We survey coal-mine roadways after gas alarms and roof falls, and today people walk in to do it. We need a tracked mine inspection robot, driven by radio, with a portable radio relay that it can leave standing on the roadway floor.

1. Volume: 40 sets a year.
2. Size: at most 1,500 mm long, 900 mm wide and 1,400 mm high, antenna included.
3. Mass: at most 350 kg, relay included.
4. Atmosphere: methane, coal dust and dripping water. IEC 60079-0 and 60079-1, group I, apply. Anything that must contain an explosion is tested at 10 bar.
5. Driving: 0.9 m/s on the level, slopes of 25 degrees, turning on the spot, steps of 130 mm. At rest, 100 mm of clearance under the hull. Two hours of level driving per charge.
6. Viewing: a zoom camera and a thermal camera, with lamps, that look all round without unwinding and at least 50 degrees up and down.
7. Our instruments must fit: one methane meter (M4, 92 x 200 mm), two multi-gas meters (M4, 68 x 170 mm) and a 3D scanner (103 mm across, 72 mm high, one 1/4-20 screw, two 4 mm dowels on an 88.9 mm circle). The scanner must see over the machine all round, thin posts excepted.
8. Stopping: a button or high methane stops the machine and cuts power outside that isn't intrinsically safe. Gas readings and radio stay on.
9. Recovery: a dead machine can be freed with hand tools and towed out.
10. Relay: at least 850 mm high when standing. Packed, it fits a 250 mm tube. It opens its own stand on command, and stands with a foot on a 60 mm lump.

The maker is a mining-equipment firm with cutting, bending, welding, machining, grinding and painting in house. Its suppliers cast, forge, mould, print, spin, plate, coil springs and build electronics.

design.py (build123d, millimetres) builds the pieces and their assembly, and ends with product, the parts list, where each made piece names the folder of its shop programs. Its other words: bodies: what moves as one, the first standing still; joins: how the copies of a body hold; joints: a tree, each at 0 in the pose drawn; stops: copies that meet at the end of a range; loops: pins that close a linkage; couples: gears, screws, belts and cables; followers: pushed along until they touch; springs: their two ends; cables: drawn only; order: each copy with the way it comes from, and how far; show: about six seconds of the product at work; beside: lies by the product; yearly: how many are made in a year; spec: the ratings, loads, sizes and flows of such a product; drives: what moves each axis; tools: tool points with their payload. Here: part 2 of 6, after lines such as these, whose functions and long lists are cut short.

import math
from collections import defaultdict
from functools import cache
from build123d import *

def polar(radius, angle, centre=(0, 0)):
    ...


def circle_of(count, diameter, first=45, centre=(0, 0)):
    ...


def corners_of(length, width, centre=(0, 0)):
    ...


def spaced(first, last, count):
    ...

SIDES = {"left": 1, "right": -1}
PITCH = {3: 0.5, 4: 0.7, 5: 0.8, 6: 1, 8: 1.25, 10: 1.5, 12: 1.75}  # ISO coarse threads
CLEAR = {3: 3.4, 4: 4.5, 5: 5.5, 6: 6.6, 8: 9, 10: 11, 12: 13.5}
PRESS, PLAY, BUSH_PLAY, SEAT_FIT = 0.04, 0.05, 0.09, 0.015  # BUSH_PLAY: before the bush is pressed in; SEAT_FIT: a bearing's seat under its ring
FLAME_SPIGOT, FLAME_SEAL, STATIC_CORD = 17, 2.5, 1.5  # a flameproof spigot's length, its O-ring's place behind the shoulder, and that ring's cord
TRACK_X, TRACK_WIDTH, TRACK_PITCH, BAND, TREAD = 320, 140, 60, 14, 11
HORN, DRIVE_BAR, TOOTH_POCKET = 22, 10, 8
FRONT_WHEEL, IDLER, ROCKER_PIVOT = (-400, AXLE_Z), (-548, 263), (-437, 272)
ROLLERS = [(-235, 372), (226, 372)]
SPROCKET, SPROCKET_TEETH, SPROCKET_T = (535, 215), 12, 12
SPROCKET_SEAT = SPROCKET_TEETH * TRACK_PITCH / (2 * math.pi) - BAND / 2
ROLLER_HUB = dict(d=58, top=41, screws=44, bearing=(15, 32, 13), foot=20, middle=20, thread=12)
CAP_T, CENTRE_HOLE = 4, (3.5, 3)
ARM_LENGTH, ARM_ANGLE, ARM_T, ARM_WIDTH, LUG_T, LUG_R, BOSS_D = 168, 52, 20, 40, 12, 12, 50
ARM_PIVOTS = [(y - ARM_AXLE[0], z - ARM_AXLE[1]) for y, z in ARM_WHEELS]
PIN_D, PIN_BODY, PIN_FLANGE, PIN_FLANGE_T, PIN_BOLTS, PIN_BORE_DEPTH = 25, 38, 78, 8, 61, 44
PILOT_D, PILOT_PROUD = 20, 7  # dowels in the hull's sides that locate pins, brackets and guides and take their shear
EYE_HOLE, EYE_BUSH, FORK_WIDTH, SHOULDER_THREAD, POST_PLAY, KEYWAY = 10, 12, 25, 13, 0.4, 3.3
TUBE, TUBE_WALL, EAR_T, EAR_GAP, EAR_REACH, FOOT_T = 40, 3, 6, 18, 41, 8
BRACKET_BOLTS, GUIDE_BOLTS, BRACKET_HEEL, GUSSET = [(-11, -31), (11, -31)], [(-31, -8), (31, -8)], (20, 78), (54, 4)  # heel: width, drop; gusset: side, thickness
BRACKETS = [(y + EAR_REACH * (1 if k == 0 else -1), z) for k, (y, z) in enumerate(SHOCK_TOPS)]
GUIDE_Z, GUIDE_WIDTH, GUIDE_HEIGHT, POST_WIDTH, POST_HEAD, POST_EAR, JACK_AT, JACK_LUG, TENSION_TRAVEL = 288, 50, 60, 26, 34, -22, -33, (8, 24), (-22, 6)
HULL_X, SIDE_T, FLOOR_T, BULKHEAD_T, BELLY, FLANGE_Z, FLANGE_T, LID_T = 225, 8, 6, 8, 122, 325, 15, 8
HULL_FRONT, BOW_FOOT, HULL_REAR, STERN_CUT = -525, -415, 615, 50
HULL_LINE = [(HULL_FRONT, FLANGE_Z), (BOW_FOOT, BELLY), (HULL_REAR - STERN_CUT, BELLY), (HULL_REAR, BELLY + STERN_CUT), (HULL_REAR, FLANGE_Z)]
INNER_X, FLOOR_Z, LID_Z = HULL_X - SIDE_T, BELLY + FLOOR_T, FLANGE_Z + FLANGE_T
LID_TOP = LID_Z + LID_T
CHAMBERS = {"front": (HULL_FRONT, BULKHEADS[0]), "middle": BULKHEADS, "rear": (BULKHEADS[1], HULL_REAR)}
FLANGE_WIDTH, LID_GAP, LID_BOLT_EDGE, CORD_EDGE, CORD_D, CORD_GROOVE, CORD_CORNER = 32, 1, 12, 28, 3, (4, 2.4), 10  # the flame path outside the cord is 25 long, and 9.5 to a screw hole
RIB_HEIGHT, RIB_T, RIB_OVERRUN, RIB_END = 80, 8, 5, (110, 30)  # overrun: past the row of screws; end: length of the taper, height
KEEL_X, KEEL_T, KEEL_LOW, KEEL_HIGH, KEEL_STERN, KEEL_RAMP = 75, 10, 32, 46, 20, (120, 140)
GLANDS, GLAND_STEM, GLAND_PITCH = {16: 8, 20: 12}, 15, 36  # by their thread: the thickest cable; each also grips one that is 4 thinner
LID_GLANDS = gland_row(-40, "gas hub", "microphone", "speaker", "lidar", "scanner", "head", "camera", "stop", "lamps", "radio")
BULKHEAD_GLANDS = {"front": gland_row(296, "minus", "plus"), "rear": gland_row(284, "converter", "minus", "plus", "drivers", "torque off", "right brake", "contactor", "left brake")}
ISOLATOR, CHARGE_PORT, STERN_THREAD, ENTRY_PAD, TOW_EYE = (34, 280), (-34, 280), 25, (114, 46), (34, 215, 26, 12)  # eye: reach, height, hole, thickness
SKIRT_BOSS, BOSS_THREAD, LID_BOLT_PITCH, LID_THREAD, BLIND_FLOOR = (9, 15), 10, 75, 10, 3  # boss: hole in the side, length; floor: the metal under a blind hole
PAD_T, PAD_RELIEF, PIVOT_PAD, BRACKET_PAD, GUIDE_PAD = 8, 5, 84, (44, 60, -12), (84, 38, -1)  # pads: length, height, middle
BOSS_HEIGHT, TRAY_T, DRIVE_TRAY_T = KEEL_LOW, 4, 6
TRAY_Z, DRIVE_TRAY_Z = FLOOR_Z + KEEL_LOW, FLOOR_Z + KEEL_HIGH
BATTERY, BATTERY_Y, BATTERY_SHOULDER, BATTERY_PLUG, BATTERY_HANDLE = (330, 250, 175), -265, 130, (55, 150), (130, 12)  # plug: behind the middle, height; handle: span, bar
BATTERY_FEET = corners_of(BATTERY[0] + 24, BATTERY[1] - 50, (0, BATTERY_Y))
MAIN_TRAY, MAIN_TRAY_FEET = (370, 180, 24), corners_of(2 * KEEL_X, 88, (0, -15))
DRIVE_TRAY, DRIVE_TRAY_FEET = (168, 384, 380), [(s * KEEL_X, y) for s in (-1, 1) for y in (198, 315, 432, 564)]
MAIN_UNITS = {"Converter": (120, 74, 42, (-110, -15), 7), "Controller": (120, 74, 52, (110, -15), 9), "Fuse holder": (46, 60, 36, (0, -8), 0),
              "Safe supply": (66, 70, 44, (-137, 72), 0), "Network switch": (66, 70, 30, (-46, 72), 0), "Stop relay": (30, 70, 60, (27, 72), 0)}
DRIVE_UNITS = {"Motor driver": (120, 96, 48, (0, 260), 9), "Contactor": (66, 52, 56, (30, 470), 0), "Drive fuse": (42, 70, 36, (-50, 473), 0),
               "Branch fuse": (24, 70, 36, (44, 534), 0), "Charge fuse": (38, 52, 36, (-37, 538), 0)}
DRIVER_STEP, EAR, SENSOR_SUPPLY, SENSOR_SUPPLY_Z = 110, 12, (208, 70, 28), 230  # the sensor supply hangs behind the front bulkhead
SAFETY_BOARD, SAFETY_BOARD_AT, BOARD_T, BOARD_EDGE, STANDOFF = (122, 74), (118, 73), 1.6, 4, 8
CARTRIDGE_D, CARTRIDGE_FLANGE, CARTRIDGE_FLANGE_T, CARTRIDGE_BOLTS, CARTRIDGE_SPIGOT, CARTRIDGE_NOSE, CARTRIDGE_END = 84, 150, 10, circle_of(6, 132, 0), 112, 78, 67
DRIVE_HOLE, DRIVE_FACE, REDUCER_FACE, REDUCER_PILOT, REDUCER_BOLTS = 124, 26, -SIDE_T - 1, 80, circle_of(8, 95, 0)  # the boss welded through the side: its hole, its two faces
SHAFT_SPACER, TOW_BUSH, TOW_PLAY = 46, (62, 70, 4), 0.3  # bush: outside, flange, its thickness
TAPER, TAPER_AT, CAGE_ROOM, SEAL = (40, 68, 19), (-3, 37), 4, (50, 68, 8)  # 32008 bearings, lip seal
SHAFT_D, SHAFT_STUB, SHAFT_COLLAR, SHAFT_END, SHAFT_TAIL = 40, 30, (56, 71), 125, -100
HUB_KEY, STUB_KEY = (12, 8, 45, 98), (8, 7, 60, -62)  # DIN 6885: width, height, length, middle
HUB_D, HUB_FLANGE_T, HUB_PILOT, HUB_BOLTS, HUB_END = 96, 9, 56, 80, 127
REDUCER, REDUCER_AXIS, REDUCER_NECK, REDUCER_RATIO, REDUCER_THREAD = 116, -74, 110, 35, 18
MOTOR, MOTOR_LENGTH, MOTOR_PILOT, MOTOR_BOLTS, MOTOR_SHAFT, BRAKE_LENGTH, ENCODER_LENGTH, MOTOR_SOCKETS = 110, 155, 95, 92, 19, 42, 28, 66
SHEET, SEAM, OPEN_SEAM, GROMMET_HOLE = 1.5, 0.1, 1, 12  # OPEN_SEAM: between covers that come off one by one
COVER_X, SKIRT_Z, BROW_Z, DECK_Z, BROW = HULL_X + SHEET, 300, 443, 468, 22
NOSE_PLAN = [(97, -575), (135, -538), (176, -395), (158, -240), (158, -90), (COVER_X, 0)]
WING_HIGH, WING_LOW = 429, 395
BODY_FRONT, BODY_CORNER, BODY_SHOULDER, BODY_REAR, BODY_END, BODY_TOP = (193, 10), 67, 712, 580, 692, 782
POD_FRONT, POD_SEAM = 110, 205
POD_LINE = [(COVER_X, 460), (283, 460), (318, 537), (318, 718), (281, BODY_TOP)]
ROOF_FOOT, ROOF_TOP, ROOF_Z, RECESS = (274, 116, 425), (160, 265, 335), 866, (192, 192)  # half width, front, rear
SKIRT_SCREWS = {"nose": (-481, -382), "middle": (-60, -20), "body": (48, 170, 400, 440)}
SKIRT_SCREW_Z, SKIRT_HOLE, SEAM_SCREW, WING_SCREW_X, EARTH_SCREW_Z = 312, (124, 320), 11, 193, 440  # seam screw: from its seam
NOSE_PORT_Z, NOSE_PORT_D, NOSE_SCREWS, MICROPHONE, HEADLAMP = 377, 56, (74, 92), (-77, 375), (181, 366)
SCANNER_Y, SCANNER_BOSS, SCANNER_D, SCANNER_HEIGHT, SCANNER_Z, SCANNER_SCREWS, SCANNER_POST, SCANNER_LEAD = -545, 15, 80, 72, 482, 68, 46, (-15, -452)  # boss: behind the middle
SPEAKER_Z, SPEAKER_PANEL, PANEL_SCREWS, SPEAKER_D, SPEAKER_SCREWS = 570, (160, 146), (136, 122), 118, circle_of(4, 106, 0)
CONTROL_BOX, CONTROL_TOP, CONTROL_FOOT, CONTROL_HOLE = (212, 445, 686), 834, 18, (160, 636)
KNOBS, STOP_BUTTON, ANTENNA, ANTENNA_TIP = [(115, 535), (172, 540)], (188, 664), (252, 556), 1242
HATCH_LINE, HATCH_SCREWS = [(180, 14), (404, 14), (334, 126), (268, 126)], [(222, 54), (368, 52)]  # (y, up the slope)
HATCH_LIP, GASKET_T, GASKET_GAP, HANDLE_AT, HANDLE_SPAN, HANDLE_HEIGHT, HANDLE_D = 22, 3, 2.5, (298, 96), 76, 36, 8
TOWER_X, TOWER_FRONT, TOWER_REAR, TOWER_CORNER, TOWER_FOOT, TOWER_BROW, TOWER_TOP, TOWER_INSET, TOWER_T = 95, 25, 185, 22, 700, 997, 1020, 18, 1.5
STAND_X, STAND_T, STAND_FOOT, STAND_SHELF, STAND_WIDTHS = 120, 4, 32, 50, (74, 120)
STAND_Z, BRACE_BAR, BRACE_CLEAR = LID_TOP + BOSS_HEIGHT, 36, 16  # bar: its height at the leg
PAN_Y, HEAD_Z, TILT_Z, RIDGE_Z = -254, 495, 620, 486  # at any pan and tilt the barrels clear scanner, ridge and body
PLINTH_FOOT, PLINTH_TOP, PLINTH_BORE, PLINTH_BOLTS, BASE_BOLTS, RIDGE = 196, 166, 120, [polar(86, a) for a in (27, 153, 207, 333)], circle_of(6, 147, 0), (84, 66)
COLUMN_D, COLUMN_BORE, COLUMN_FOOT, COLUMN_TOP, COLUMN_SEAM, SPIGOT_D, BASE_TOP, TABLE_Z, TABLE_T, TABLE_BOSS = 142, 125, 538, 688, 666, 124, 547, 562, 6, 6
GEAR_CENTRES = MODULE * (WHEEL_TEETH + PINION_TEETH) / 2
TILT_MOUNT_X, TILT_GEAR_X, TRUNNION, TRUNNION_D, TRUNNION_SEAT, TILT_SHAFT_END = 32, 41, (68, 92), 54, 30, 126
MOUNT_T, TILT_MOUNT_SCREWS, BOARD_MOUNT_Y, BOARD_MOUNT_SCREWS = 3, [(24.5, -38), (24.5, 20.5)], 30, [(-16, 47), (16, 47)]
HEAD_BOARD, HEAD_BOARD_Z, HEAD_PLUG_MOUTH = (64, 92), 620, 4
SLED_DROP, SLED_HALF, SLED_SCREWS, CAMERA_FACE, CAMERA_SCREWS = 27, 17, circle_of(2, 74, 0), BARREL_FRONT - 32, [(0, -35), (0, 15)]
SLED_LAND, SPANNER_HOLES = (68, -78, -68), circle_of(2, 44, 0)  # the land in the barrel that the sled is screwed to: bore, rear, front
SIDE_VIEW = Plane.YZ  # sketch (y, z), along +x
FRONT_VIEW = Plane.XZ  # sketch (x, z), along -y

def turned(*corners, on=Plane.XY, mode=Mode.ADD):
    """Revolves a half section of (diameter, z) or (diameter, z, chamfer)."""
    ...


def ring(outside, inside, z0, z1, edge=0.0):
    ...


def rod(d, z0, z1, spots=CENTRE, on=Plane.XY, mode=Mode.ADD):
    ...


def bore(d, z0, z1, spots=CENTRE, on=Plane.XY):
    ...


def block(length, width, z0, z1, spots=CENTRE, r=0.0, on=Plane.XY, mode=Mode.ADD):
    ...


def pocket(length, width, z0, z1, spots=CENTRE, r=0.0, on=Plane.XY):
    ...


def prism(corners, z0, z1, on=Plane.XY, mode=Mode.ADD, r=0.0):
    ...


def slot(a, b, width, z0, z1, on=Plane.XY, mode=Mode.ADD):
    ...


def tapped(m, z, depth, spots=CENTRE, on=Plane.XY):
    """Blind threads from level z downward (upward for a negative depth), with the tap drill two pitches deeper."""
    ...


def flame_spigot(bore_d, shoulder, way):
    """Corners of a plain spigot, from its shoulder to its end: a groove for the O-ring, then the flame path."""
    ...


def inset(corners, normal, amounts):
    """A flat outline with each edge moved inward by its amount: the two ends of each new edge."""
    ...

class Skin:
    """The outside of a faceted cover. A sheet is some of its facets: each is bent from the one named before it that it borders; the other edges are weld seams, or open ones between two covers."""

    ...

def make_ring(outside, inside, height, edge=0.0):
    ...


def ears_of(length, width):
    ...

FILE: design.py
@cache
def make_tension_post():
    with BuildPart() as part:
        rod(POST_HEAD, -ARM_T / 2, ARM_T / 2)
        prism([(-POST_WIDTH / 2, -92, 2), (POST_WIDTH / 2, -92, 2), (POST_WIDTH / 2, 0), (-POST_WIDTH / 2, 0)], -ARM_T / 2, ARM_T / 2)
        prism([(0, POST_EAR), (0, 10), (JACK_AT - 9, POST_EAR + 12), (JACK_AT - 9, POST_EAR)], -ARM_T / 2, ARM_T / 2)
        bore(ROLLER_HUB["middle"], -ARM_T, ARM_T)
    return part.part


# ---------------------------------------------------------------- track drive
SPROCKET_AT = TRACK_X - HULL_X - SPROCKET_T / 2
SPROCKET_TIP, SPROCKET_ROOT = SPROCKET_SEAT + TOOTH_POCKET - 1.5, SPROCKET_SEAT - DRIVE_BAR - 0.2


@cache
def make_sprocket():
    step = 360 / SPROCKET_TEETH
    with BuildPart() as part:
        with BuildSketch() as plan:
            with BuildLine():
                for k in range(SPROCKET_TEETH):
                    at = lambda r, part_of_step: polar(r, step * (k + part_of_step))
                    ThreePointArc(at(SPROCKET_ROOT + 5, -0.25), at(SPROCKET_ROOT, 0), at(SPROCKET_ROOT + 5, 0.25))
                    Line(at(SPROCKET_ROOT + 5, 0.25), at(SPROCKET_TIP - 3, 0.39))
                    ThreePointArc(at(SPROCKET_TIP - 3, 0.39), at(SPROCKET_TIP, 0.5), at(SPROCKET_TIP - 3, 0.61))
                    Line(at(SPROCKET_TIP - 3, 0.61), at(SPROCKET_ROOT + 5, 0.75))
            make_face()
        extrude(amount=SPROCKET_T)
        for k in range(6):
            prism([polar(r, 60 * k + step / 2 + a) for r, a in ((58, -10), (85, -13), (85, 13), (58, 10))], 0, SPROCKET_T, mode=Mode.SUBTRACT, r=5)
        bore(TOW_BUSH[0] + TOW_PLAY, 0, SPROCKET_T)
        bore(8, 0, SPROCKET_T, circle_of(6, HUB_BOLTS))
    return part.part


@cache
def make_sprocket_hub():
    face = SPROCKET_AT + SPROCKET_T
    with BuildPart() as part:
        turned((SHAFT_D, SHAFT_COLLAR[1], 0.8), (HUB_PILOT, SHAFT_COLLAR[1], 1), (HUB_PILOT, face), (HUB_D, face), (HUB_D, face + HUB_FLANGE_T, 1), (64, face + HUB_FLANGE_T), (58, HUB_END, 1), (SHAFT_D, HUB_END, 0.8))
        bore(CLEAR[8], face, face + HUB_FLANGE_T, circle_of(6, HUB_BOLTS))
        pocket(SHAFT_D / 2 + KEYWAY, HUB_KEY[0], SHAFT_COLLAR[1], HUB_END, [((SHAFT_D / 2 + KEYWAY) / 2, 0)])
    return part.part


@cache
def make_tow_bush():  # with its six screws drawn from outside, the sprocket runs free on it, and the robot is towed past its brakes
    (outside, flange, thickness), inside = TOW_BUSH, HUB_PILOT - 2 * PRESS
    with BuildPart() as part:
        turned((inside, -TOW_PLAY - thickness, 2.5), (flange, -TOW_PLAY - thickness, 0.5), (flange, -TOW_PLAY), (outside, -TOW_PLAY), (outside, SPROCKET_T, 0.5), (inside, SPROCKET_T, 0.8))
    return part.part


@cache
def make_end_plate():
    return make_ring(52, CLEAR[12], 6)


KEY_SINK = {HUB_KEY: (SHAFT_D / 2, 5), STUB_KEY: (SHAFT_STUB / 2, 4)}  # the shaft's radius, the seat's depth
SHAFT_NUT, SHAFT_THREAD = (56, 12), (TAPER_AT[0] - 14, TAPER_AT[0] + 1)


@cache
def make_drive_shaft():
    with BuildPart() as part:
        turned((0, SHAFT_TAIL + CENTRE_HOLE[1]), (CENTRE_HOLE[0], SHAFT_TAIL), (SHAFT_STUB - 0.02, SHAFT_TAIL, 1), (SHAFT_STUB - 0.02, SHAFT_THREAD[0]), (SHAFT_D, SHAFT_THREAD[0], 1), (SHAFT_D, SHAFT_COLLAR[0]), (SEAL[0], SHAFT_COLLAR[0], 0.5),
               (SEAL[0], SHAFT_COLLAR[1], 1), (SHAFT_D - 0.02, SHAFT_COLLAR[1]), (SHAFT_D - 0.02, SHAFT_END, 1), (0, SHAFT_END))
        for (width, _, length, middle), (radius, sink) in KEY_SINK.items():
            slot((0, middle - (length - width) / 2), (0, middle + (length - width) / 2), width, radius - sink, radius, SIDE_VIEW, Mode.SUBTRACT)
        tapped(12, SHAFT_END, 26)
    return part.part


@cache
def make_cartridge_boss():  # the reducer's screws lie inside the enclosure, under the cartridge; the cartridge's go into blind holes outside its flame path
    with BuildPart() as part:
        turned((REDUCER_PILOT, REDUCER_FACE, 0.8), (DRIVE_HOLE - 0.2, REDUCER_FACE, 0.5), (DRIVE_HOLE - 0.2, 0), (CARTRIDGE_FLANGE, 0), (CARTRIDGE_FLANGE, DRIVE_FACE, 0.5),
               (CARTRIDGE_SPIGOT, DRIVE_FACE, 1), (CARTRIDGE_SPIGOT, 0), (REDUCER_PILOT, 0))
        tapped(10, DRIVE_FACE, 18, CARTRIDGE_BOLTS)
        bore(CLEAR[8], REDUCER_FACE, 0, REDUCER_BOLTS)
    return part.part


@cache
def make_cartridge():
    seat, nose, back = TAPER[1] - SEAT_FIT, TAPER_AT[0] - 1, DRIVE_FACE + CARTRIDGE_FLANGE_T
    with BuildPart() as part:
        turned((seat, nose, 0.8), (CARTRIDGE_NOSE, nose, 1), (CARTRIDGE_NOSE, DRIVE_FACE - FLAME_SPIGOT), *flame_spigot(CARTRIDGE_SPIGOT, DRIVE_FACE, -1)[::-1], (CARTRIDGE_FLANGE, DRIVE_FACE), (CARTRIDGE_FLANGE, back, 1), (CARTRIDGE_D, back),
               (CARTRIDGE_D, CARTRIDGE_END, 1.5), (seat, CARTRIDGE_END, 0.8), (seat, TAPER_AT[1]), (60, TAPER_AT[1]), (60, TAPER_AT[1] - CAGE_ROOM), (SHAFT_SPACER + 0.3, TAPER_AT[1] - CAGE_ROOM),  # the flame path round the spacer
               (SHAFT_SPACER + 0.3, TAPER_AT[0] + TAPER[2] + CAGE_ROOM), (60, TAPER_AT[0] + TAPER[2] + CAGE_ROOM), (60, TAPER_AT[0] + TAPER[2]), (seat, TAPER_AT[0] + TAPER[2]))
        bore(CLEAR[10], DRIVE_FACE, back, CARTRIDGE_BOLTS)
    return part.part


@cache
def make_shaft_spacer():  # ground to suit its pair of bearings, for 0 to 0.05 of end play when the nut clamps the inner rings against it
    return make_ring(SHAFT_SPACER, SHAFT_D + PLAY, TAPER_AT[1] - TAPER_AT[0] - TAPER[2], 0.4)


@cache
def make_lock_nut(m, outside, height):
    with BuildPart() as part:
        turned((m, 0), (m + 3.6, 0), (outside, 2), (outside, height), (m, height))
        pocket(5, 5, 0, height, circle_of(4, outside, 0))
    return part.part


MOTOR_FACE = Plane((-REDUCER_NECK, 0, REDUCER_AXIS), (0, 1, 0), (-1, 0, 0))  # in the reducer; the motor lies along +z


@cache
def make_reducer_case():
    with BuildPart() as part:
        rod(REDUCER - 4, REDUCER_AXIS, REDUCER_FACE)
        rod(REDUCER_PILOT - PLAY, REDUCER_FACE, REDUCER_FACE + 3)
        block(REDUCER, REDUCER, REDUCER_AXIS - 52, REDUCER_AXIS + 52, r=16)
        rod(100, -REDUCER_NECK + 50, -14, on=MOTOR_FACE)
        block(MOTOR, MOTOR, -16, 0, r=8, on=MOTOR_FACE)
        bore(SHAFT_NUT[0] + 6, -SIDE_T - 10, 0)
        bore(50.2, REDUCER_AXIS - 48, -SIDE_T)
        bore(60.2, REDUCER_AXIS + 24, REDUCER_AXIS + 36)
        bore(MOTOR_PILOT, -4, 0, on=MOTOR_FACE)
        bore(46.2, -62, -50, on=MOTOR_FACE)
        bore(36.2, -REDUCER_NECK, 0, on=MOTOR_FACE)
        bore(8, REDUCER_FACE - REDUCER_THREAD, REDUCER_FACE, REDUCER_BOLTS)
        bore(8, -16, 0, corners_of(MOTOR_BOLTS, MOTOR_BOLTS), MOTOR_FACE)
    return part.part


@cache
def make_reducer_output():
    with BuildPart() as part:
        ring(50, SHAFT_STUB, REDUCER_AXIS - 47.9, -SIDE_T - 12)
        ring(60, SHAFT_STUB, REDUCER_AXIS + 24.1, REDUCER_AXIS + 35.9)
        pocket(SHAFT_STUB / 2 + KEYWAY, STUB_KEY[0], REDUCER_AXIS - 48, -SIDE_T, [((SHAFT_STUB / 2 + KEYWAY) / 2, 0)])
    return part.part


@cache
def make_reducer_input():
    with BuildPart() as part:
        rod(36, -REDUCER_NECK + 26, -6)
        rod(46, -61.9, -50.1)
        bore(MOTOR_SHAFT, -42, 0)
        pocket(MOTOR_SHAFT / 2 + 2.8, 6, -42, 0, [((MOTOR_SHAFT / 2 + 2.8) / 2, 0)])
    return part.part


def motor_socket(d, z, face):
    rod(d, -MOTOR_SOCKETS, 6 - face, [(0, z)], FRONT_VIEW)
    bore(d - 4, -MOTOR_SOCKETS, 2 - MOTOR_SOCKETS, [(0, z)], FRONT_VIEW)


@cache
def make_motor_stator():
    with BuildPart() as part:
        rod(MOTOR_PILOT - PLAY, -3, 0)
        block(MOTOR, MOTOR, 0, 12, r=8)
        prism([(x, y, 30) for x, y in circle_of(4, MOTOR * math.sqrt(2))], 12, MOTOR_LENGTH)
        bore(CLEAR[8], 0, 12, corners_of(MOTOR_BOLTS, MOTOR_BOLTS))
        bore(MOTOR_SHAFT + 0.1, -3, MOTOR_LENGTH)
        bore(56, 24, MOTOR_LENGTH - 20)
        motor_socket(22, MOTOR_LENGTH - 16, MOTOR / 2)
    return part.part


@cache
def make_motor_rotor():
    with BuildPart() as part:
        rod(MOTOR_SHAFT, -40, MOTOR_LENGTH + BRAKE_LENGTH + 10)
        rod(55, 24.1, MOTOR_LENGTH - 20.1)
        block(6, 6, -38, -10, [(MOTOR_SHAFT / 2 - 0.5, 0)])
    return part.part


@cache
def make_motor_brake():
    with BuildPart() as part:
        ring(100, MOTOR_SHAFT + 0.1, 0, BRAKE_LENGTH, 2)
        motor_socket(12, BRAKE_LENGTH / 2, 50)
    return part.part


@cache
def make_motor_encoder():
    with BuildPart() as part:
        turned((MOTOR_SHAFT + 0.1, 0), (76, 0), (72, ENCODER_LENGTH, 3), (0, ENCODER_LENGTH), (0, 12), (MOTOR_SHAFT + 0.1, 12))
        motor_socket(14, ENCODER_LENGTH / 2, 36)
    return part.part


# ---------------------------------------------------------------- hull
SIDE_TAPS = [spot for pivot in (ROCKER_PIVOT, *ARM_PIVOTS) for spot in circle_of(4, PIN_BOLTS, centre=pivot)]
SIDE_TAPS += [(y + u, z + v) for y, z in BRACKETS for u, v in BRACKET_BOLTS] + [(y + u, GUIDE_Z + v) for y, _ in ROLLERS for u, v in GUIDE_BOLTS]
SKIRT_TAPS = [(y, SKIRT_SCREW_Z) for row in SKIRT_SCREWS.values() for y in row]
PILOTS = [ROCKER_PIVOT, *ARM_PIVOTS, *BRACKETS, *[(y, GUIDE_Z) for y, _ in ROLLERS]]


@cache
def make_hull_side():
    with BuildPart() as part:
        prism(HULL_LINE, 0, SIDE_T)
        bore(DRIVE_HOLE, 0, SIDE_T, [SPROCKET])
        bore(PILOT_D, 0, SIDE_T, PILOTS)
        bore(8, 0, SIDE_T, SIDE_TAPS)
        bore(SKIRT_BOSS[0], 0, SIDE_T, SKIRT_TAPS)
    return part.part


def pad_reliefs(bolts):
    """A pad is welded inside the hull behind each group of holes, so that none opens into it; tap and reamer run out in its reliefs."""
    bore(CLEAR[8], -PAD_RELIEF, 0, bolts)
    bore(PILOT_D + 1, -PAD_RELIEF, 0)


@cache
def make_pivot_pad():
    with BuildPart() as part:
        rod(PIVOT_PAD, -PAD_T, 0)
        pad_reliefs(circle_of(4, PIN_BOLTS))
    return part.part


@cache
def make_bracket_pad():
    with BuildPart() as part:
        block(*BRACKET_PAD[:2], -PAD_T, 0, [(0, BRACKET_PAD[2])], 10)
        pad_reliefs(BRACKET_BOLTS)
    return part.part


@cache
def make_guide_pad():
    with BuildPart() as part:
        block(*GUIDE_PAD[:2], -PAD_T, 0, [(0, GUIDE_PAD[2])], 10)
        pad_reliefs(GUIDE_BOLTS)
    return part.part


@cache
def make_entry_pad():  # inside the stern; its threads are the flame paths of isolator and charging socket
    with BuildPart() as part:
        block(*ENTRY_PAD, 0, PAD_T, [(0, ISOLATOR[1])], 10)
        bore(STERN_THREAD, 0, PAD_T, [ISOLATOR, CHARGE_PORT])
    return part.part


@cache
def make_tow_eye():  # on the stern, next to a side
    reach, _, hole, thickness = TOW_EYE
    with BuildPart() as part:
        prism([(0, -hole - 10), (reach, -hole), (reach, hole), (0, hole + 10)], -thickness / 2, thickness / 2)
        rod(2 * hole, -thickness / 2, thickness / 2, [(reach, 0)])
        bore(hole, -thickness, thickness, [(reach, 0)])
    return part.part


@cache
def make_skirt_boss():  # welded into a side or a bulkhead from behind, and blind
    hole, length = SKIRT_BOSS
    with BuildPart() as part:
        turned((0, -length), (hole + 4, -length, 1), (hole + 4, -SIDE_T), (hole - 0.2, -SIDE_T), (hole - 0.2, 0, 0.4), (0, 0))
        tapped(5, 0, BOSS_THREAD)
    return part.part


@cache
def make_pilot():
    with BuildPart() as part:
        turned((0, -SIDE_T - PAD_RELIEF), (PILOT_D + PRESS, -SIDE_T - PAD_RELIEF, 1), (PILOT_D + PRESS, -1), (PILOT_D - PLAY, 0), (PILOT_D - PLAY, PILOT_PROUD, 1), (0, PILOT_PROUD))
    return part.part


HULL = Skin(FLOOR_T, 1.5 * FLOOR_T)
BOW_SHORT = FLOOR_T * (BOW_FOOT - HULL_FRONT) / math.dist(*HULL_LINE[:2])  # the bow's inner edge meets the flange
for name, (a, b) in zip(("bow", "floor", "stern foot", "stern"), zip(HULL_LINE, HULL_LINE[1:])):
    a = (a[0] + BOW_SHORT * (b[0] - a[0]) / (a[1] - b[1]), a[1] - BOW_SHORT) if name == "bow" else a
    HULL.across(name, (0, b[1] - a[1], a[0] - b[0]), (INNER_X, *a), (INNER_X, *b))
SHEETS = {"Hull floor": (HULL, "floor", "bow", "stern foot", "stern")}  # each folded piece: its skin and its facets


def fold(piece):
    SHEETS[piece][0].fold(*SHEETS[piece][1:])


@cache
def make_hull_floor():
    with BuildPart() as part:
        fold("Hull floor")
        bore(STERN_THREAD + 0.5, -HULL_REAR, FLOOR_T - HULL_REAR, [ISOLATOR, CHARGE_PORT], FRONT_VIEW)
    return part.part


def within_hull(*depths):
    """The hull's line from the bow's top to the stern's, so far inside bow, floor, stern foot and stern."""
    return [(a.X, a.Y) for a, _ in inset([Vector(*p) for p in HULL_LINE], Vector(0, 0, 1), [FLOOR_T + depth for depth in depths] + [0])]


KEEL_TAPS = [(level, [(y, 0) for x, y in feet if x > 0]) for level, feet in ((TRAY_Z, MAIN_TRAY_FEET), (DRIVE_TRAY_Z, DRIVE_TRAY_FEET))]
UPRIGHT = Plane((0, 0, 0), (1, 0, 0), (0, 1, 0))  # in a piece whose y is up: sketch (x, -z), along its height


@cache
def make_keel_rib():  # stiffens bow, floor and stern, and carries battery and trays
    outer, low, high = within_hull(0, 0, 0, 0), within_hull(*[KEEL_LOW] * 4), within_hull(KEEL_HIGH, KEEL_HIGH, KEEL_STERN, KEEL_STERN)
    with BuildPart() as part:
        prism([outer[0], *[(*corner, 8) for corner in outer[1:4]], outer[4], *high[:1:-1], (KEEL_RAMP[1], DRIVE_TRAY_Z), (KEEL_RAMP[0], TRAY_Z), *low[1::-1]], -KEEL_T / 2, KEEL_T / 2)
        for level, spots in KEEL_TAPS:
            tapped(5, level, 12, spots, UPRIGHT)
    return part.part


def gland_threads(row, z0, z1):
    for m, spot in row.values():
        bore(m, z0, z1, [spot])


def bulkhead(which, keel):
    with BuildPart() as part:
        block(2 * INNER_X, FLANGE_Z - FLOOR_Z, -BULKHEAD_T / 2, BULKHEAD_T / 2, [(0, (FLANGE_Z + FLOOR_Z) / 2)])
        pocket(KEEL_T + 0.6, 2 * keel, -BULKHEAD_T, BULKHEAD_T, [(s * KEEL_X, FLOOR_Z) for s in (-1, 1)])
        gland_threads(BULKHEAD_GLANDS[which], -BULKHEAD_T, BULKHEAD_T)
        if which == "front":
            bore(SKIRT_BOSS[0], -BULKHEAD_T, BULKHEAD_T, unit_ears(SENSOR_SUPPLY, (0, SENSOR_SUPPLY_Z)))
    return part.part


@cache
def make_front_bulkhead():
    return bulkhead("front", KEEL_LOW)


@cache
def make_rear_bulkhead():
    return bulkhead("rear", KEEL_HIGH)


def chamber(which, edge):
    """Width, length and middle of a lid's outline, drawn in by edge."""
    front, rear = CHAMBERS[which]
    return 2 * (HULL_X - edge), rear - front - 2 * edge, [(0, (front + rear) / 2)]


def lid_bolts(which):
    width, length, [(_, middle)] = chamber(which, LID_BOLT_EDGE)
    xs, ys = (spaced(at - span / 2, at + span / 2, math.ceil(span / LID_BOLT_PITCH) + 1) for at, span in ((0, width), (middle, length)))
    return [(x, y) for x in xs for y in ys if x in (xs[0], xs[-1]) or y in (ys[0], ys[-1])]

def cord_loop(which, width, z0, z1, mode):
    across, along, middle = chamber(which, CORD_EDGE)
    with BuildSketch(Plane.XY.offset(z0)) as plan:
        with Locations(*middle):
            RectangleRounded(across + width, along + width, CORD_CORNER + width / 2)
            RectangleRounded(across - width, along - width, CORD_CORNER - width / 2, mode=Mode.SUBTRACT)
    extrude(plan.sketch, z1 - z0, mode=mode)


FLANGE_CLAMPS = [spot for which in CHAMBERS for width, length, [middle] in [chamber(which, FLANGE_WIDTH + 4)] for spot in corners_of(width, length, middle)]  # hold it while it is faced and grooved


@cache
def make_hull_flange():  # the lids' screws lie outside their cords, in blind holes
    with BuildPart() as part:
        block(2 * HULL_X, HULL_REAR - HULL_FRONT, 0, FLANGE_T, [(0, (HULL_REAR + HULL_FRONT) / 2)])
        for which in CHAMBERS:
            width, length, middle = chamber(which, FLANGE_WIDTH)
            pocket(width, length, 0, FLANGE_T, middle, r=30)
            cord_loop(which, CORD_GROOVE[0], FLANGE_T - CORD_GROOVE[1], FLANGE_T, Mode.SUBTRACT)
            bore(8 - PITCH[8], BLIND_FLOOR, FLANGE_T, lid_bolts(which))
            bore(8, FLANGE_T - LID_THREAD, FLANGE_T, lid_bolts(which))
        bore(CLEAR[5], 0, FLANGE_T, FLANGE_CLAMPS)
    return part.part


@cache
def make_lid_cord(which):
    across, along, middle = chamber(which, CORD_EDGE)
    with BuildPart() as part:
        with BuildSketch(mode=Mode.PRIVATE) as path:
            with Locations(*middle):
                RectangleRounded(across, along, CORD_CORNER)
        with BuildSketch(FRONT_VIEW.offset(-middle[0][1])):
            with Locations((across / 2, 0)):
                Circle(CORD_D / 2)
        sweep(path=path.wire())
    return part.part


def lid(which):
    width, length, middle = chamber(which, LID_GAP)
    with BuildPart() as part:
        block(width, length, 0, LID_T, middle, r=6)
        bore(CLEAR[8], 0, LID_T, lid_bolts(which))
        if which == "middle":
            gland_threads(LID_GLANDS, 0, LID_T)
    return part.part


@cache
def make_front_lid():
    return lid("front")


@cache
def make_middle_lid():
    return lid("middle")


@cache
def make_rear_lid():
    return lid("rear")


def lid_rib(span):  # spans its lid from one row of screws to the other, fillet-welded all along both sides
    reach = span / 2 + RIB_OVERRUN
    half = [(reach, 0), (reach, RIB_END[1]), (reach - RIB_END[0], RIB_HEIGHT)]
    with BuildPart() as part:
        prism(half + [(-x, y) for x, y in half[::-1]], -RIB_T / 2, RIB_T / 2)
    return part.part


@cache
def make_lid_rib():
    return lid_rib(chamber("rear", LID_BOLT_EDGE)[0])


@cache
def make_front_lid_rib():
    return lid_rib(chamber("front", LID_BOLT_EDGE)[1])


def pillar(d, height, m, depth):
    with BuildPart() as part:
        turned((0, 0), (d, 0, 0.5), (d, height, 0.5), (0, height))
        tapped(m, height, depth)
    return part.part


@cache
def make_weld_boss():
    return pillar(22, BOSS_HEIGHT, 6, 11)


@cache
def make_head_pillar():
    return pillar(20, DECK_Z - SHEET - LID_TOP, 6, 16)


def unit_ears(size, middle):
    return [(middle[0] + x, middle[1] + y) for x, y in ears_of(*size[:2])]


def board_holes(size, middle=(0, 0)):
    return corners_of(size[0] - 2 * BOARD_EDGE, size[1] - 2 * BOARD_EDGE, middle)


DRIVE_TRAY_UNITS = [("Motor driver", (0, DRIVE_UNITS["Motor driver"][3][1] + k * DRIVER_STEP)) for k in range(2)] + [(name, DRIVE_UNITS[name][3]) for name in list(DRIVE_UNITS)[1:]]


@cache
def make_main_tray():
    with BuildPart() as part:
        block(*MAIN_TRAY[:2], 0, TRAY_T, [(0, MAIN_TRAY[2])], r=16)
        bore(CLEAR[5], 0, TRAY_T, MAIN_TRAY_FEET)
        bore(4, 0, TRAY_T, [spot for size in MAIN_UNITS.values() for spot in unit_ears(size, size[3])])
        bore(4.2, 0, TRAY_T, board_holes(SAFETY_BOARD, SAFETY_BOARD_AT))
    return part.part


@cache
def make_drive_tray():  # leads the drivers' heat into the keel ribs and the floor
    with BuildPart() as part:
        block(*DRIVE_TRAY[:2], 0, DRIVE_TRAY_T, [(0, DRIVE_TRAY[2])], r=6)
        bore(CLEAR[5], 0, DRIVE_TRAY_T, DRIVE_TRAY_FEET)
        bore(4, 0, DRIVE_TRAY_T, [spot for name, middle in DRIVE_TRAY_UNITS for spot in unit_ears(DRIVE_UNITS[name], middle)])
    return part.part


def board(size):
    with BuildPart() as part:
        block(*size, 0, BOARD_T, r=2)
        bore(3.2, 0, BOARD_T, board_holes(size))
    return part.part


@cache
def make_safety_board():
    return board(SAFETY_BOARD)


@cache
def make_head_board():
    return board(HEAD_BOARD)


@cache
def make_battery():  # a bow handle on each shoulder, and the plug at the back of the raised middle, where a hand reaches it
    (length, width, height), (plug_y, plug_z), (span, bar) = BATTERY, BATTERY_PLUG, BATTERY_HANDLE
    with BuildPart() as part:
        block(length + 46, width - 20, 0, 4, r=6)
        block(length, width, 0, BATTERY_SHOULDER, r=8)
        block(length - 120, 150, BATTERY_SHOULDER, height, [(0, plug_y - 95)], 6)
        block(60, 26, -plug_y, 0, [(0, plug_z)], 3, FRONT_VIEW)
        for x in (20 - length / 2, length / 2 - 20):
            rod(bar - 2, BATTERY_SHOULDER, height - bar / 2, [(x, -span / 2), (x, span / 2)])
            rod(bar, -span / 2 - bar, span / 2 + bar, [(x, height - bar / 2)], FRONT_VIEW)
        bore(CLEAR[6], 0, 4, [(x, y - BATTERY_Y) for x, y in BATTERY_FEET])
    return part.part


@cache
def make_stern_fitting(handle):
    """Isolator (with a handle) or capped charging socket, screwed through the stern into the entry pad."""
    with BuildPart() as part:
        turned((0, -45), (22, -45), (22, -GLAND_STEM), (STERN_THREAD, -GLAND_STEM), (STERN_THREAD, 0), (46, 0), (46, 8, 2), (36, 8), (36, 18 if handle else 34, 2), (0, 18 if handle else 34))
        if handle:
            block(12, 56, 18, 34, r=4)
    return part.part


# ---------------------------------------------------------------- covers
def wing_z(x):
    return WING_HIGH - (WING_HIGH - WING_LOW) * (x - NOSE_PLAN[1][0]) / (COVER_X - NOSE_PLAN[1][0])


def drawn_in(half, amounts):
    """The left half of a plan, with each edge moved inward; the first amount is the front's, the last the rear's."""
    plan = [Vector(*p) for p in half] + [Vector(-x, y) for x, y in half[::-1]]
    return [(a.X, a.Y) for a, _ in inset(plan, Vector(0, 0, 1), [*amounts[1:], *amounts[-2::-1]])[:len(half)]]


def cover_skin():
    skin, wall = Skin(SHEET, SHEET), NOSE_PLAN
    deck = drawn_in(wall + [(COVER_X, POD_FRONT)], [BROW] * 6 + [0, 0])
    (front_x, front_y), wing_y, seam_y, side_y = BODY_FRONT, wall[1][1], wall[3][1], wall[5][1]
    at = lambda z, *plan: [(*p, z) for p in plan]
    on_wing = lambda *plan: [(*p, wing_z(p[0])) for p in plan]
    skirt = lambda y0, y1: [(COVER_X, y, z) for y, z in ((y0, SKIRT_Z), (y1, SKIRT_Z), (y1, WING_LOW), (y0, WING_LOW))]
    brow = lambda x, y: (x, y, BODY_SHOULDER + (BODY_TOP - BODY_SHOULDER) * (y - front_y) / (BODY_CORNER - front_y))
    notch_x, gap_x, waist = TOWER_X + 12, TOWER_X - 7, (deck[4][0] - 20, front_y)
    skin.across("nose front", (0, -1, 0), (*wall[0], SKIRT_Z), (*wall[0], BROW_Z))
    skin.pair("nose corner", (1, -1, 0), *at(SKIRT_Z, *wall[:2]), *at(BROW_Z, wall[1], wall[0]))
    skin.pair("wing front", (0, -1, 0), *at(SKIRT_Z, wall[1], (COVER_X, wing_y)), *on_wing((COVER_X, wing_y), wall[1]))
    skin.across("nose deck", (0, 0, 1), *at(DECK_Z, *deck[:4]))
    skin.across("middle deck", (0, 0, 1), *at(DECK_Z, deck[3], deck[4], waist))
    skin.pair("flare", (0, 0, 1), *at(DECK_Z, deck[4], deck[5], (COVER_X, BODY_CORNER), BODY_FRONT, waist))
    skin.across("front brow", (0, 0, 1), (*wall[0], BROW_Z), (*deck[0], DECK_Z))
    for k in range(5):
        skin.pair(f"brow {k}", (0, 0, 1), *at(BROW_Z, wall[k], wall[k + 1]), *at(DECK_Z, deck[k + 1], deck[k]))
    for k in range(1, 5):
        skin.pair(f"wall {k}", (1, 0, 0), *at(BROW_Z, wall[k], wall[k + 1]), *on_wing(wall[k + 1], wall[k]))
    skin.pair("nose wing", (0, 0, 1), *on_wing(wall[1], (COVER_X, wing_y), (COVER_X, seam_y), wall[3], wall[2]))
    skin.pair("nose skirt", (1, 0, 0), *skirt(wing_y, seam_y))
    skin.pair("middle wing", (0, 0, 1), *on_wing(wall[3], (COVER_X, seam_y), wall[5], wall[4]))
    skin.pair("middle skirt", (1, 0, 0), *skirt(seam_y, side_y))
    skin.across("body front", (0, -1, 0), (*BODY_FRONT, DECK_Z), (*BODY_FRONT, BODY_SHOULDER), (gap_x, front_y, BODY_SHOULDER), (gap_x, front_y, BODY_SHOULDER - 4))
    skin.pair("body corner", (1, -1, 0), (*BODY_FRONT, DECK_Z), (COVER_X, BODY_CORNER, DECK_Z), (COVER_X, BODY_CORNER, BODY_TOP), (*BODY_FRONT, BODY_SHOULDER))
    skin.pair("body brow", (0, 0, 1), brow(gap_x, front_y), brow(*BODY_FRONT), brow(COVER_X, BODY_CORNER), brow(notch_x, BODY_CORNER), brow(notch_x, TOWER_FRONT))
    skin.across("body top", (0, 0, 1), *at(BODY_TOP, (notch_x - 4, TOWER_REAR + 4), (notch_x - 4, BODY_CORNER), (COVER_X, BODY_CORNER), (COVER_X, POD_FRONT), (POD_LINE[-1][0], POD_FRONT), (POD_LINE[-1][0], BODY_END)))
    low = POD_LINE[0][1]
    skin.pair("body side", (1, 0, 0), *[(COVER_X, y, z) for y, z in ((side_y, SKIRT_Z), (BODY_REAR, SKIRT_Z), (BODY_REAR, low), (POD_FRONT, low), (POD_FRONT, BODY_TOP), (BODY_CORNER, BODY_TOP),
                                                                   (BODY_CORNER, DECK_Z), (deck[5][1], DECK_Z), (side_y, BROW_Z), (side_y, WING_LOW))])
    skin.across("underside", (0, 0, -1), *at(low, (COVER_X, BODY_REAR), (COVER_X, BODY_END)))
    skin.across("body rear", (0, 1, 0), (COVER_X, BODY_REAR, low), (COVER_X, BODY_REAR, LID_TOP + 2))
    for k, ((x0, z0), (x1, z1)) in enumerate(zip(POD_LINE, POD_LINE[1:])):
        for name, y0, y1 in ((f"pod nose {k}", POD_FRONT, POD_SEAM), (f"pod {k}", POD_SEAM, BODY_END)):
            skin.pair(name, (z1 - z0, 0, x0 - x1), (x0, y0, z0), (x0, y1, z0), (x1, y1, z1), (x1, y0, z1))
    skin.pair("pod front", (0, -1, 0), *[(x, POD_FRONT, z) for x, z in POD_LINE + [(COVER_X, BODY_TOP)]])
    skin.across("body end", (0, 1, 0), *[(x, BODY_END, z) for x, z in POD_LINE[1:]])
    return skin


ROOF_BASE = BODY_TOP + 0.9 * SHEET  # the roof's inner edge stands on the body


def roof_z(y):
    return ROOF_BASE + (ROOF_Z - ROOF_BASE) * (y - ROOF_FOOT[1]) / (ROOF_TOP[1] - ROOF_FOOT[1])


def roof_skin():
    skin, (x0, front0, rear0), (x1, front1, rear1), (recess_x, recess_y) = Skin(SHEET, SHEET), ROOF_FOOT, ROOF_TOP, RECESS
    skin.across("roof", (0, 0, 1), (x1, front1, ROOF_Z), (x1, rear1, ROOF_Z))
    skin.pair("slope", (0, 0, 1), (x0, front0, ROOF_BASE), (x0, rear0, ROOF_BASE), (x1, rear1, ROOF_Z), (x1, front1, ROOF_Z))
    skin.across("front slope", (0, 0, 1), (x1, front1, ROOF_Z), (x0, front0, ROOF_BASE), (recess_x, front0, ROOF_BASE), (recess_x, recess_y, roof_z(recess_y)))
    skin.across("rear slope", (0, 0, 1), (x1, rear1, ROOF_Z), (x0, rear0, ROOF_BASE))
    under = lambda x, y: (x, y, roof_z(y) - 1.2 * SHEET)
    skin.across("recess", (0, -1, 0), (recess_x, recess_y, BODY_TOP), under(recess_x, recess_y))
    skin.pair("recess side", (-1, 0, 0), (recess_x, recess_y, BODY_TOP), under(recess_x, recess_y), under(recess_x, front0 + 8), (recess_x, front0 + 8, BODY_TOP))
    return skin


def box_skin():
    skin, (x, front, rear), foot_z = Skin(SHEET, SHEET), CONTROL_BOX, BODY_TOP + SHEET
    skin.across("box top", (0, 0, 1), (x, front, CONTROL_TOP), (x, rear, CONTROL_TOP))
    skin.pair("box side", (1, 0, 0), (x, front, CONTROL_TOP), (x, rear, CONTROL_TOP), (x, rear, foot_z), (x, front, foot_z))
    skin.pair("box foot", (0, 0, 1), (x, front, foot_z), (x, rear, foot_z), (x + CONTROL_FOOT, rear, foot_z), (x + CONTROL_FOOT, front, foot_z))
    for name, y, out in (("box front", front, -1), ("box rear", rear, 1)):
        skin.across(name, (0, out, 0), (x, y, CONTROL_TOP), (x, y, foot_z + 2))
    ridge_z, ridge_end, ridge_y = DECK_Z + 0.7 * SHEET, BODY_FRONT[1] - OPEN_SEAM, PAN_Y + 68
    skin.across("ridge", (0, 0, 1), (RIDGE[1], ridge_y, RIDGE_Z), (RIDGE[1], ridge_end, RIDGE_Z))
    skin.pair("ridge side", (1, 0, 1), (RIDGE[1], ridge_y, RIDGE_Z), (RIDGE[1], ridge_end, RIDGE_Z), (RIDGE[0], ridge_end, ridge_z), (RIDGE[0], ridge_y - 3, ridge_z))
    return skin


TOWER_PLAN = [(TOWER_X - TOWER_CORNER, TOWER_FRONT), (TOWER_X, TOWER_FRONT + TOWER_CORNER), (TOWER_X, TOWER_REAR - TOWER_CORNER), (TOWER_X - TOWER_CORNER, TOWER_REAR)]


def tower_skin():
    skin, wall, top = Skin(TOWER_T, TOWER_T), TOWER_PLAN, drawn_in(TOWER_PLAN, [TOWER_INSET] * 5)
    for name, k, out in (("front", 0, -1), ("rear", 3, 1)):
        skin.across(name, (0, out, 0), (*wall[k], TOWER_FOOT), (*wall[k], TOWER_BROW))
    for k in range(3):
        skin.pair(f"wall {k}", (1, 0, 0), (*wall[k], TOWER_FOOT), (*wall[k + 1], TOWER_FOOT), (*wall[k + 1], TOWER_BROW), (*wall[k], TOWER_BROW))
        skin.pair(f"brow {k}", (0, 0, 1), (*wall[k], TOWER_BROW), (*wall[k + 1], TOWER_BROW), (*top[k + 1], TOWER_TOP), (*top[k], TOWER_TOP))
    for name, k in (("front brow", 0), ("rear brow", 3)):
        skin.across(name, (0, 0, 1), (*wall[k], TOWER_BROW), (*top[k], TOWER_TOP))
    skin.across("top", (0, 0, 1), *[(*p, TOWER_TOP) for p in top])
    return skin


def bracket_skins():
    """Tower leg, tilt motor mount, board mount and camera sled."""
    stand, mount, thin = Skin(STAND_T, 1.5 * STAND_T), Skin(MOUNT_T, MOUNT_T), Skin(SHEET, SHEET)
    (toe, top), foot_z, table = [width / 2 for width in STAND_WIDTHS], STAND_Z + STAND_T, TABLE_Z + TABLE_T
    stand.facet("leg", (1, 0, 0), (STAND_X, -top, TOWER_FOOT), (STAND_X, top, TOWER_FOOT), (STAND_X, toe, foot_z), (STAND_X, -toe, foot_z))
    stand.facet("shelf", (0, 0, 1), (STAND_X, -top, TOWER_FOOT), (STAND_X, top, TOWER_FOOT), (STAND_SHELF, top, TOWER_FOOT), (STAND_SHELF, -top, TOWER_FOOT))
    stand.facet("foot", (0, 0, 1), (STAND_X, -toe, foot_z), (STAND_X, toe, foot_z), (STAND_X + STAND_FOOT, toe, foot_z), (STAND_X + STAND_FOOT, -toe, foot_z))
    x, top, fork, front, rear, toe_x = TILT_MOUNT_X + MOUNT_T, TILT_Z + GEAR_CENTRES + 14, 12, -46, 29, TILT_MOUNT_X - 20
    mount.facet("upright", (1, 0, 0), *[(x, y, z) for y, z in ((front, table), (-fork, table), (-fork, TILT_Z + fork), (fork, TILT_Z + fork), (fork, table), (rear, table), (rear, top - 34), (2, top), (-33, top), (front, top - 34))])
    for name, near, far in (("front foot", -fork, front), ("rear foot", fork, rear)):
        mount.facet(name, (0, 0, -1), (x, near, table), (x, far, table), (toe_x, far, table), (toe_x, near, table))
    thin.across("board back", (0, -1, 0), (HEAD_BOARD[0] / 2 + 1, BOARD_MOUNT_Y, table), (HEAD_BOARD[0] / 2 + 1, BOARD_MOUNT_Y, HEAD_BOARD_Z + HEAD_BOARD[1] / 2 + 1))
    thin.across("board foot", (0, 0, -1), (HEAD_BOARD[0] / 2 + 1, BOARD_MOUNT_Y, table), (HEAD_BOARD[0] / 2 + 1, BOARD_MOUNT_Y + 11, table), (22, BOARD_MOUNT_Y + 24, table))
    under, back, wing = -SLED_DROP - SHEET, SLED_LAND[1] - SHEET, SLED_SCREWS[0][0] + 3.5
    thin.across("sled", (0, -1, 0), (SLED_HALF, under, back), (SLED_HALF, under, CAMERA_FACE))
    thin.across("sled foot", (0, 0, -1), (SLED_HALF, under, back), (SLED_HALF, under + 8, back), (wing, -5, back), (wing, 5, back))
    return stand, mount, thin


def both(*names):
    return [f"{side} {name}" for name in names for side in SIDES]


COVER, ROOF, FITTINGS, TOWER, (STAND, MOUNT, THIN) = cover_skin(), roof_skin(), box_skin(), tower_skin(), bracket_skins()
SHEETS |= {
    "Nose front": (COVER, "nose front", *both("nose corner", "wing front")),
    "Nose deck": (COVER, "nose deck", "front brow", *both("brow 0", "brow 1", "brow 2", "wall 1", "wall 2")),
    "Middle deck": (COVER, "middle deck", *both("brow 3", "wall 3")),
    "Body front": (COVER, "body front", *both("body corner", "body brow")),
    "Body top": (COVER, "body top"),
    "Body back": (COVER, "body end", "underside", "body rear"),
    "Roof": (ROOF, "roof", *both("slope"), "front slope", "rear slope"),
    "Roof recess": (ROOF, "recess", *both("recess side")),
    "Control box": (FITTINGS, "box top", "box front", "box rear", *both("box side", "box foot")),
    "Ridge": (FITTINGS, "ridge", *both("ridge side")),
    "Tower front": (TOWER, "front", *both("wall 0")),
    "Tower back": (TOWER, "rear", *both("wall 2", "wall 1")),
    "Tower roof": (TOWER, "top", "front brow", "rear brow", *both("brow 1", "brow 0", "brow 2")),
    "Tower leg": (STAND, "leg", "shelf", "foot"),
    "Tilt motor mount": (MOUNT, "upright", "front foot", "rear foot"),
    "Board mount": (THIN, "board back", "board foot"),
    "Camera sled": (THIN, "sled", "sled foot")}
HANDED = {"nose wing": ("nose wing", "nose skirt"), "middle wing": ("middle wing", "middle skirt"), "flare": ("flare", "brow 4", "wall 4"), "body side": ("body side",),
          "pod nose": ("pod nose 2", "pod nose 1", "pod nose 3", "pod nose 0"), "pod front": ("pod front",), "pod": ("pod 2", "pod 1", "pod 3", "pod 0")}
SHEETS |= {f"{side.title()} {piece}": (COVER, *[f"{side} {facet}" for facet in facets]) for piece, facets in HANDED.items() for side in SIDES}
FRONT_COVERS = {"nose": ("Nose front", "Nose deck", "Left nose wing", "Right nose wing"), "middle": ("Middle deck", "Left flare", "Right flare", "Left middle wing", "Right middle wing")}
COVER.cover = {facet: cover for cover, pieces in FRONT_COVERS.items() for piece in pieces for facet in SHEETS[piece][1:]}
NOSE_FACE, WING_FACE, BODY_FACE = (FRONT_VIEW.offset(-y) for y in (NOSE_PLAN[0][1], NOSE_PLAN[1][1], BODY_FRONT[1]))
MICROPHONE_SCREWS = corners_of(14, 20, MICROPHONE)
PLINTH_SPOTS, DECK_HOLE = [(x, y + PAN_Y) for x, y in PLINTH_BOLTS], (110, (0, PAN_Y - 14))
CONTROL_SCREWS = [(s * (CONTROL_BOX[0] + 11), y) for s in (-1, 1) for y in (CONTROL_BOX[1] + 25, CONTROL_BOX[2] - 25)]
# the skirts are notched for the suspension: middle, width, height
SKIRT_NOTCHES = [(ROCKER_PIVOT[0], 62, 314)] + [(y, TUBE + 8, 326) for y, _ in BRACKETS] + [(y, 88, 316) for y, _ in ROLLERS]


def skirt_holes(row):
    for y, width, top in SKIRT_NOTCHES:
        pocket(width, 2 * (top - SKIRT_Z), -COVER_X, COVER_X, [(y, SKIRT_Z)], 3, SIDE_VIEW)
    bore(CLEAR[5], -COVER_X, COVER_X, [(y, SKIRT_SCREW_Z) for y in SKIRT_SCREWS[row]] + [SKIRT_HOLE], SIDE_VIEW)


def pod_screw_planes(s):
    """On the pod's side and shoulder, just behind its seam: z points outward."""
    (x0, z0), (x1, z1) = POD_LINE[3:]
    return [Plane((s * x0, POD_SEAM + SEAM_SCREW, 564), (0, 1, 0), (s, 0, 0)), Plane((s * (x0 + x1) / 2, POD_SEAM + SEAM_SCREW, (z0 + z1) / 2), (0, 1, 0), (s * (z1 - z0), 0, x0 - x1))]


def wing_screw_plane(s):
    """On the nose wing, just ahead of its seam with the middle wing."""
    return Plane((s * WING_SCREW_X, NOSE_PLAN[3][1] - SEAM_SCREW, wing_z(WING_SCREW_X)), (0, -1, 0), (s * (WING_HIGH - WING_LOW), 0, COVER_X - NOSE_PLAN[1][0]))


def earth_screw_plane(s):
    """On the body's side, under the pod."""
    return Plane((s * COVER_X, POD_SEAM + SEAM_SCREW, EARTH_SCREW_Z), (0, 1, 0), (s, 0, 0))


@cache
def make_pod_strap():
    with BuildPart() as part:
        block(44, 24, -SHEET - 5, -SHEET, [(-SEAM_SCREW, 0)], 3)
        bore(5, -SHEET - 5, 0)
    return part.part


def folded(piece, skirt=None, screws=()):
    with BuildPart() as part:
        fold(piece)
        for plane in screws:
            bore(CLEAR[5], -SHEET, 0, on=plane)
        if skirt:
            skirt_holes(skirt)
    return part.part


@cache
def make_nose_front():
    with BuildPart() as part:
        fold("Nose front")
        bore(NOSE_PORT_D, -SHEET, 0, [(0, NOSE_PORT_Z)], NOSE_FACE)
        bore(CLEAR[5], -SHEET, 0, corners_of(*NOSE_SCREWS, (0, NOSE_PORT_Z)), NOSE_FACE)
        bore(9, -SHEET, 0, [MICROPHONE], NOSE_FACE)
        bore(CLEAR[3], -SHEET, 0, MICROPHONE_SCREWS, NOSE_FACE)
        bore(16.5, -SHEET, 0, [(s * HEADLAMP[0], HEADLAMP[1]) for s in (-1, 1)], WING_FACE)
    return part.part


@cache
def make_nose_deck():
    with BuildPart() as part:
        fold("Nose deck")
        bore(GROMMET_HOLE, DECK_Z - SHEET, DECK_Z, [SCANNER_LEAD])
        bore(DECK_HOLE[0], DECK_Z - SHEET, DECK_Z, DECK_HOLE[1:])
        bore(CLEAR[6], DECK_Z - SHEET, DECK_Z, PLINTH_SPOTS[2:])
    return part.part


@cache
def make_middle_deck():
    with BuildPart() as part:
        fold("Middle deck")
        bore(DECK_HOLE[0], DECK_Z - SHEET, DECK_Z, DECK_HOLE[1:])
        bore(CLEAR[6], DECK_Z - SHEET, DECK_Z, PLINTH_SPOTS[:2])
    return part.part


@cache
def make_body_front():
    with BuildPart() as part:
        fold("Body front")
        bore(SPEAKER_D + 2, -SHEET, 0, [(0, SPEAKER_Z)], BODY_FACE)
        corner = Plane((*BODY_FRONT, 0), (COVER_X - BODY_FRONT[0], BODY_CORNER - BODY_FRONT[1], 0), COVER.normal["left body corner"])
        for d, spot in ((10, (36, 505)), (5, (48, 530)), (5, (57, 575))):
            bore(d, -SHEET, 0, [spot], corner)
        bore(6.4, -SHEET, 0, corners_of(*PANEL_SCREWS, (0, SPEAKER_Z)), BODY_FACE)
    return part.part


@cache
def make_body_top():
    with BuildPart() as part:
        fold("Body top")
        pocket(480, 170, BODY_TOP - SHEET, BODY_TOP, [(0, 305)], 20)  # under the hatches
        bore(70, BODY_TOP - SHEET, BODY_TOP, [CONTROL_HOLE])
        bore(16.5, BODY_TOP - SHEET, BODY_TOP, [ANTENNA])
        bore(6.4, BODY_TOP - SHEET, BODY_TOP, CONTROL_SCREWS)
    return part.part


def slope_plane(s, lift=0.0):
    """On a side slope of the roof: x along the robot, y up the slope; z points outward on the left and inward on the right."""
    up = Vector(s * (ROOF_TOP[0] - ROOF_FOOT[0]), 0, ROOF_Z - ROOF_BASE).normalized()
    return Plane((s * ROOF_FOOT[0], 0, ROOF_BASE), (0, 1, 0), Vector(0, 1, 0).cross(up)).offset(s * lift)


HATCH_OPENING = [(a.X, a.Y) for a, _ in inset([Vector(*p) for p in HATCH_LINE], Vector(0, 0, 1), [HATCH_LIP] * 4)]


@cache
def make_roof():
    with BuildPart() as part:
        fold("Roof")
        for s in (-1, 1):
            prism(HATCH_OPENING, -SHEET, SHEET, slope_plane(s), Mode.SUBTRACT, 6)
            bore(6.4, -SHEET, SHEET, HATCH_SCREWS, slope_plane(s))
    return part.part


@cache
def make_hatch():
    with BuildPart() as part:
        prism(HATCH_LINE, -SHEET / 2, SHEET / 2, r=8)
        bore(CLEAR[5], -SHEET, SHEET, HATCH_SCREWS)
    return part.part


@cache
def make_hatch_gasket():
    with BuildPart() as part:
        prism(HATCH_LINE, -GASKET_T / 2, GASKET_T / 2, r=8)
        prism(HATCH_OPENING, -GASKET_T, GASKET_T, mode=Mode.SUBTRACT, r=6)
        bore(6, -GASKET_T, GASKET_T, HATCH_SCREWS)
    return part.part


HANDLE_BEND = 14


@cache
def make_hatch_handle():
    with BuildPart() as part:
        with BuildLine(FRONT_VIEW) as path:
            FilletPolyline((-HANDLE_SPAN / 2, 0), (-HANDLE_SPAN / 2, HANDLE_HEIGHT), (HANDLE_SPAN / 2, HANDLE_HEIGHT), (HANDLE_SPAN / 2, 0), radius=HANDLE_BEND)
        with BuildSketch():
            with Locations((-HANDLE_SPAN / 2, 0)):
                Circle(HANDLE_D / 2)
        sweep(path=path.wire())
    return part.part


@cache
def make_hatch_latch():
    with BuildPart() as part:
        turned((0, -12), (5, -12, 0.4), (5, 0), (20, 0), (20, 4, 1), (12, 4), (12, 22), (0, 22))
        slot((-18, 0), (18, 0), 12, 16, 26)
    return part.part


@cache
def make_control_box():
    with BuildPart() as part:
        fold("Control box")
        bore(16.5, CONTROL_TOP - SHEET, CONTROL_TOP, [*KNOBS, STOP_BUTTON])
        bore(CLEAR[5], BODY_TOP, BODY_TOP + SHEET, CONTROL_SCREWS)
    return part.part


@cache
def make_ridge():
    with BuildPart() as part:
        fold("Ridge")
        bore(PLINTH_TOP + 15, RIDGE_Z - SHEET, RIDGE_Z, [(0, PAN_Y)])
    return part.part


@cache
def make_speaker_panel():
    with BuildPart() as part:
        block(*SPEAKER_PANEL, 0, SHEET, r=4)
        bore(CLEAR[5], 0, SHEET, corners_of(*PANEL_SCREWS))
        bore(CLEAR[4], 0, SHEET, SPEAKER_SCREWS)
        bore(5, 0, SHEET, [spot for k in range(1, 5) for spot in circle_of(6 * k, 21 * k, 0)])
    return part.part


@cache
def make_speaker():
    with BuildPart() as part:
        turned((0, 0), (SPEAKER_D, 0), (SPEAKER_D, -6), (98, -6), (60, -34), (60, -52, 2), (0, -52))
        turned((0, 0), (92, 0), (30, -18), (0, -14), mode=Mode.SUBTRACT)
        bore(4, -6, 0, SPEAKER_SCREWS)
    return part.part


def panel_stem(length=14):
    turned((0, -length), (16, -length, 0.8), (16, 0), (0, 0))


@cache
def make_headlamp():
    with BuildPart() as part:
        panel_stem()
        turned((0, 0), (40, 0), (40, 9), (36, 10), (36, 15), (44, 16), (44, 27, 1.5), (32, 27), (32, 23), (28, 23), (10, 12), (0, 12))
    return part.part


@cache
def make_lens(d, height):
    with BuildPart() as part:
        rod(d, 0, height)
    return part.part


@cache
def make_drive_camera():
    with BuildPart() as part:
        block(NOSE_SCREWS[0] + 14, NOSE_SCREWS[1] + 14, -8, 0, r=6)
        turned((0, -34), (62, -34, 2), (62, -8), (NOSE_PORT_D - 1, -8), (NOSE_PORT_D - 1, 4, 1), (42, 4), (36, -2), (22, -2), (16, 1), (0, 2))
        bore(5, -8, 0, corners_of(*NOSE_SCREWS))
    return part.part


@cache
def make_microphone():
    with BuildPart() as part:
        for a, b in zip(corners_of(14, 20)[:2], corners_of(14, 20)[:1:-1]):
            slot(a, b, 7, 0, 2)
        turned((0, -14), (8, -14), (8, 0), (12, 0), (12, 4, 1), (0, 4))
        bore(CLEAR[3], 0, 2, corners_of(14, 20))
    return part.part


@cache
def make_selector():
    with BuildPart() as part:
        panel_stem(30)
        turned((0, 0), (24, 0), (24, 5, 1), (10, 5), (10, 17), (22, 19), (22, 26, 2), (0, 26))
    return part.part
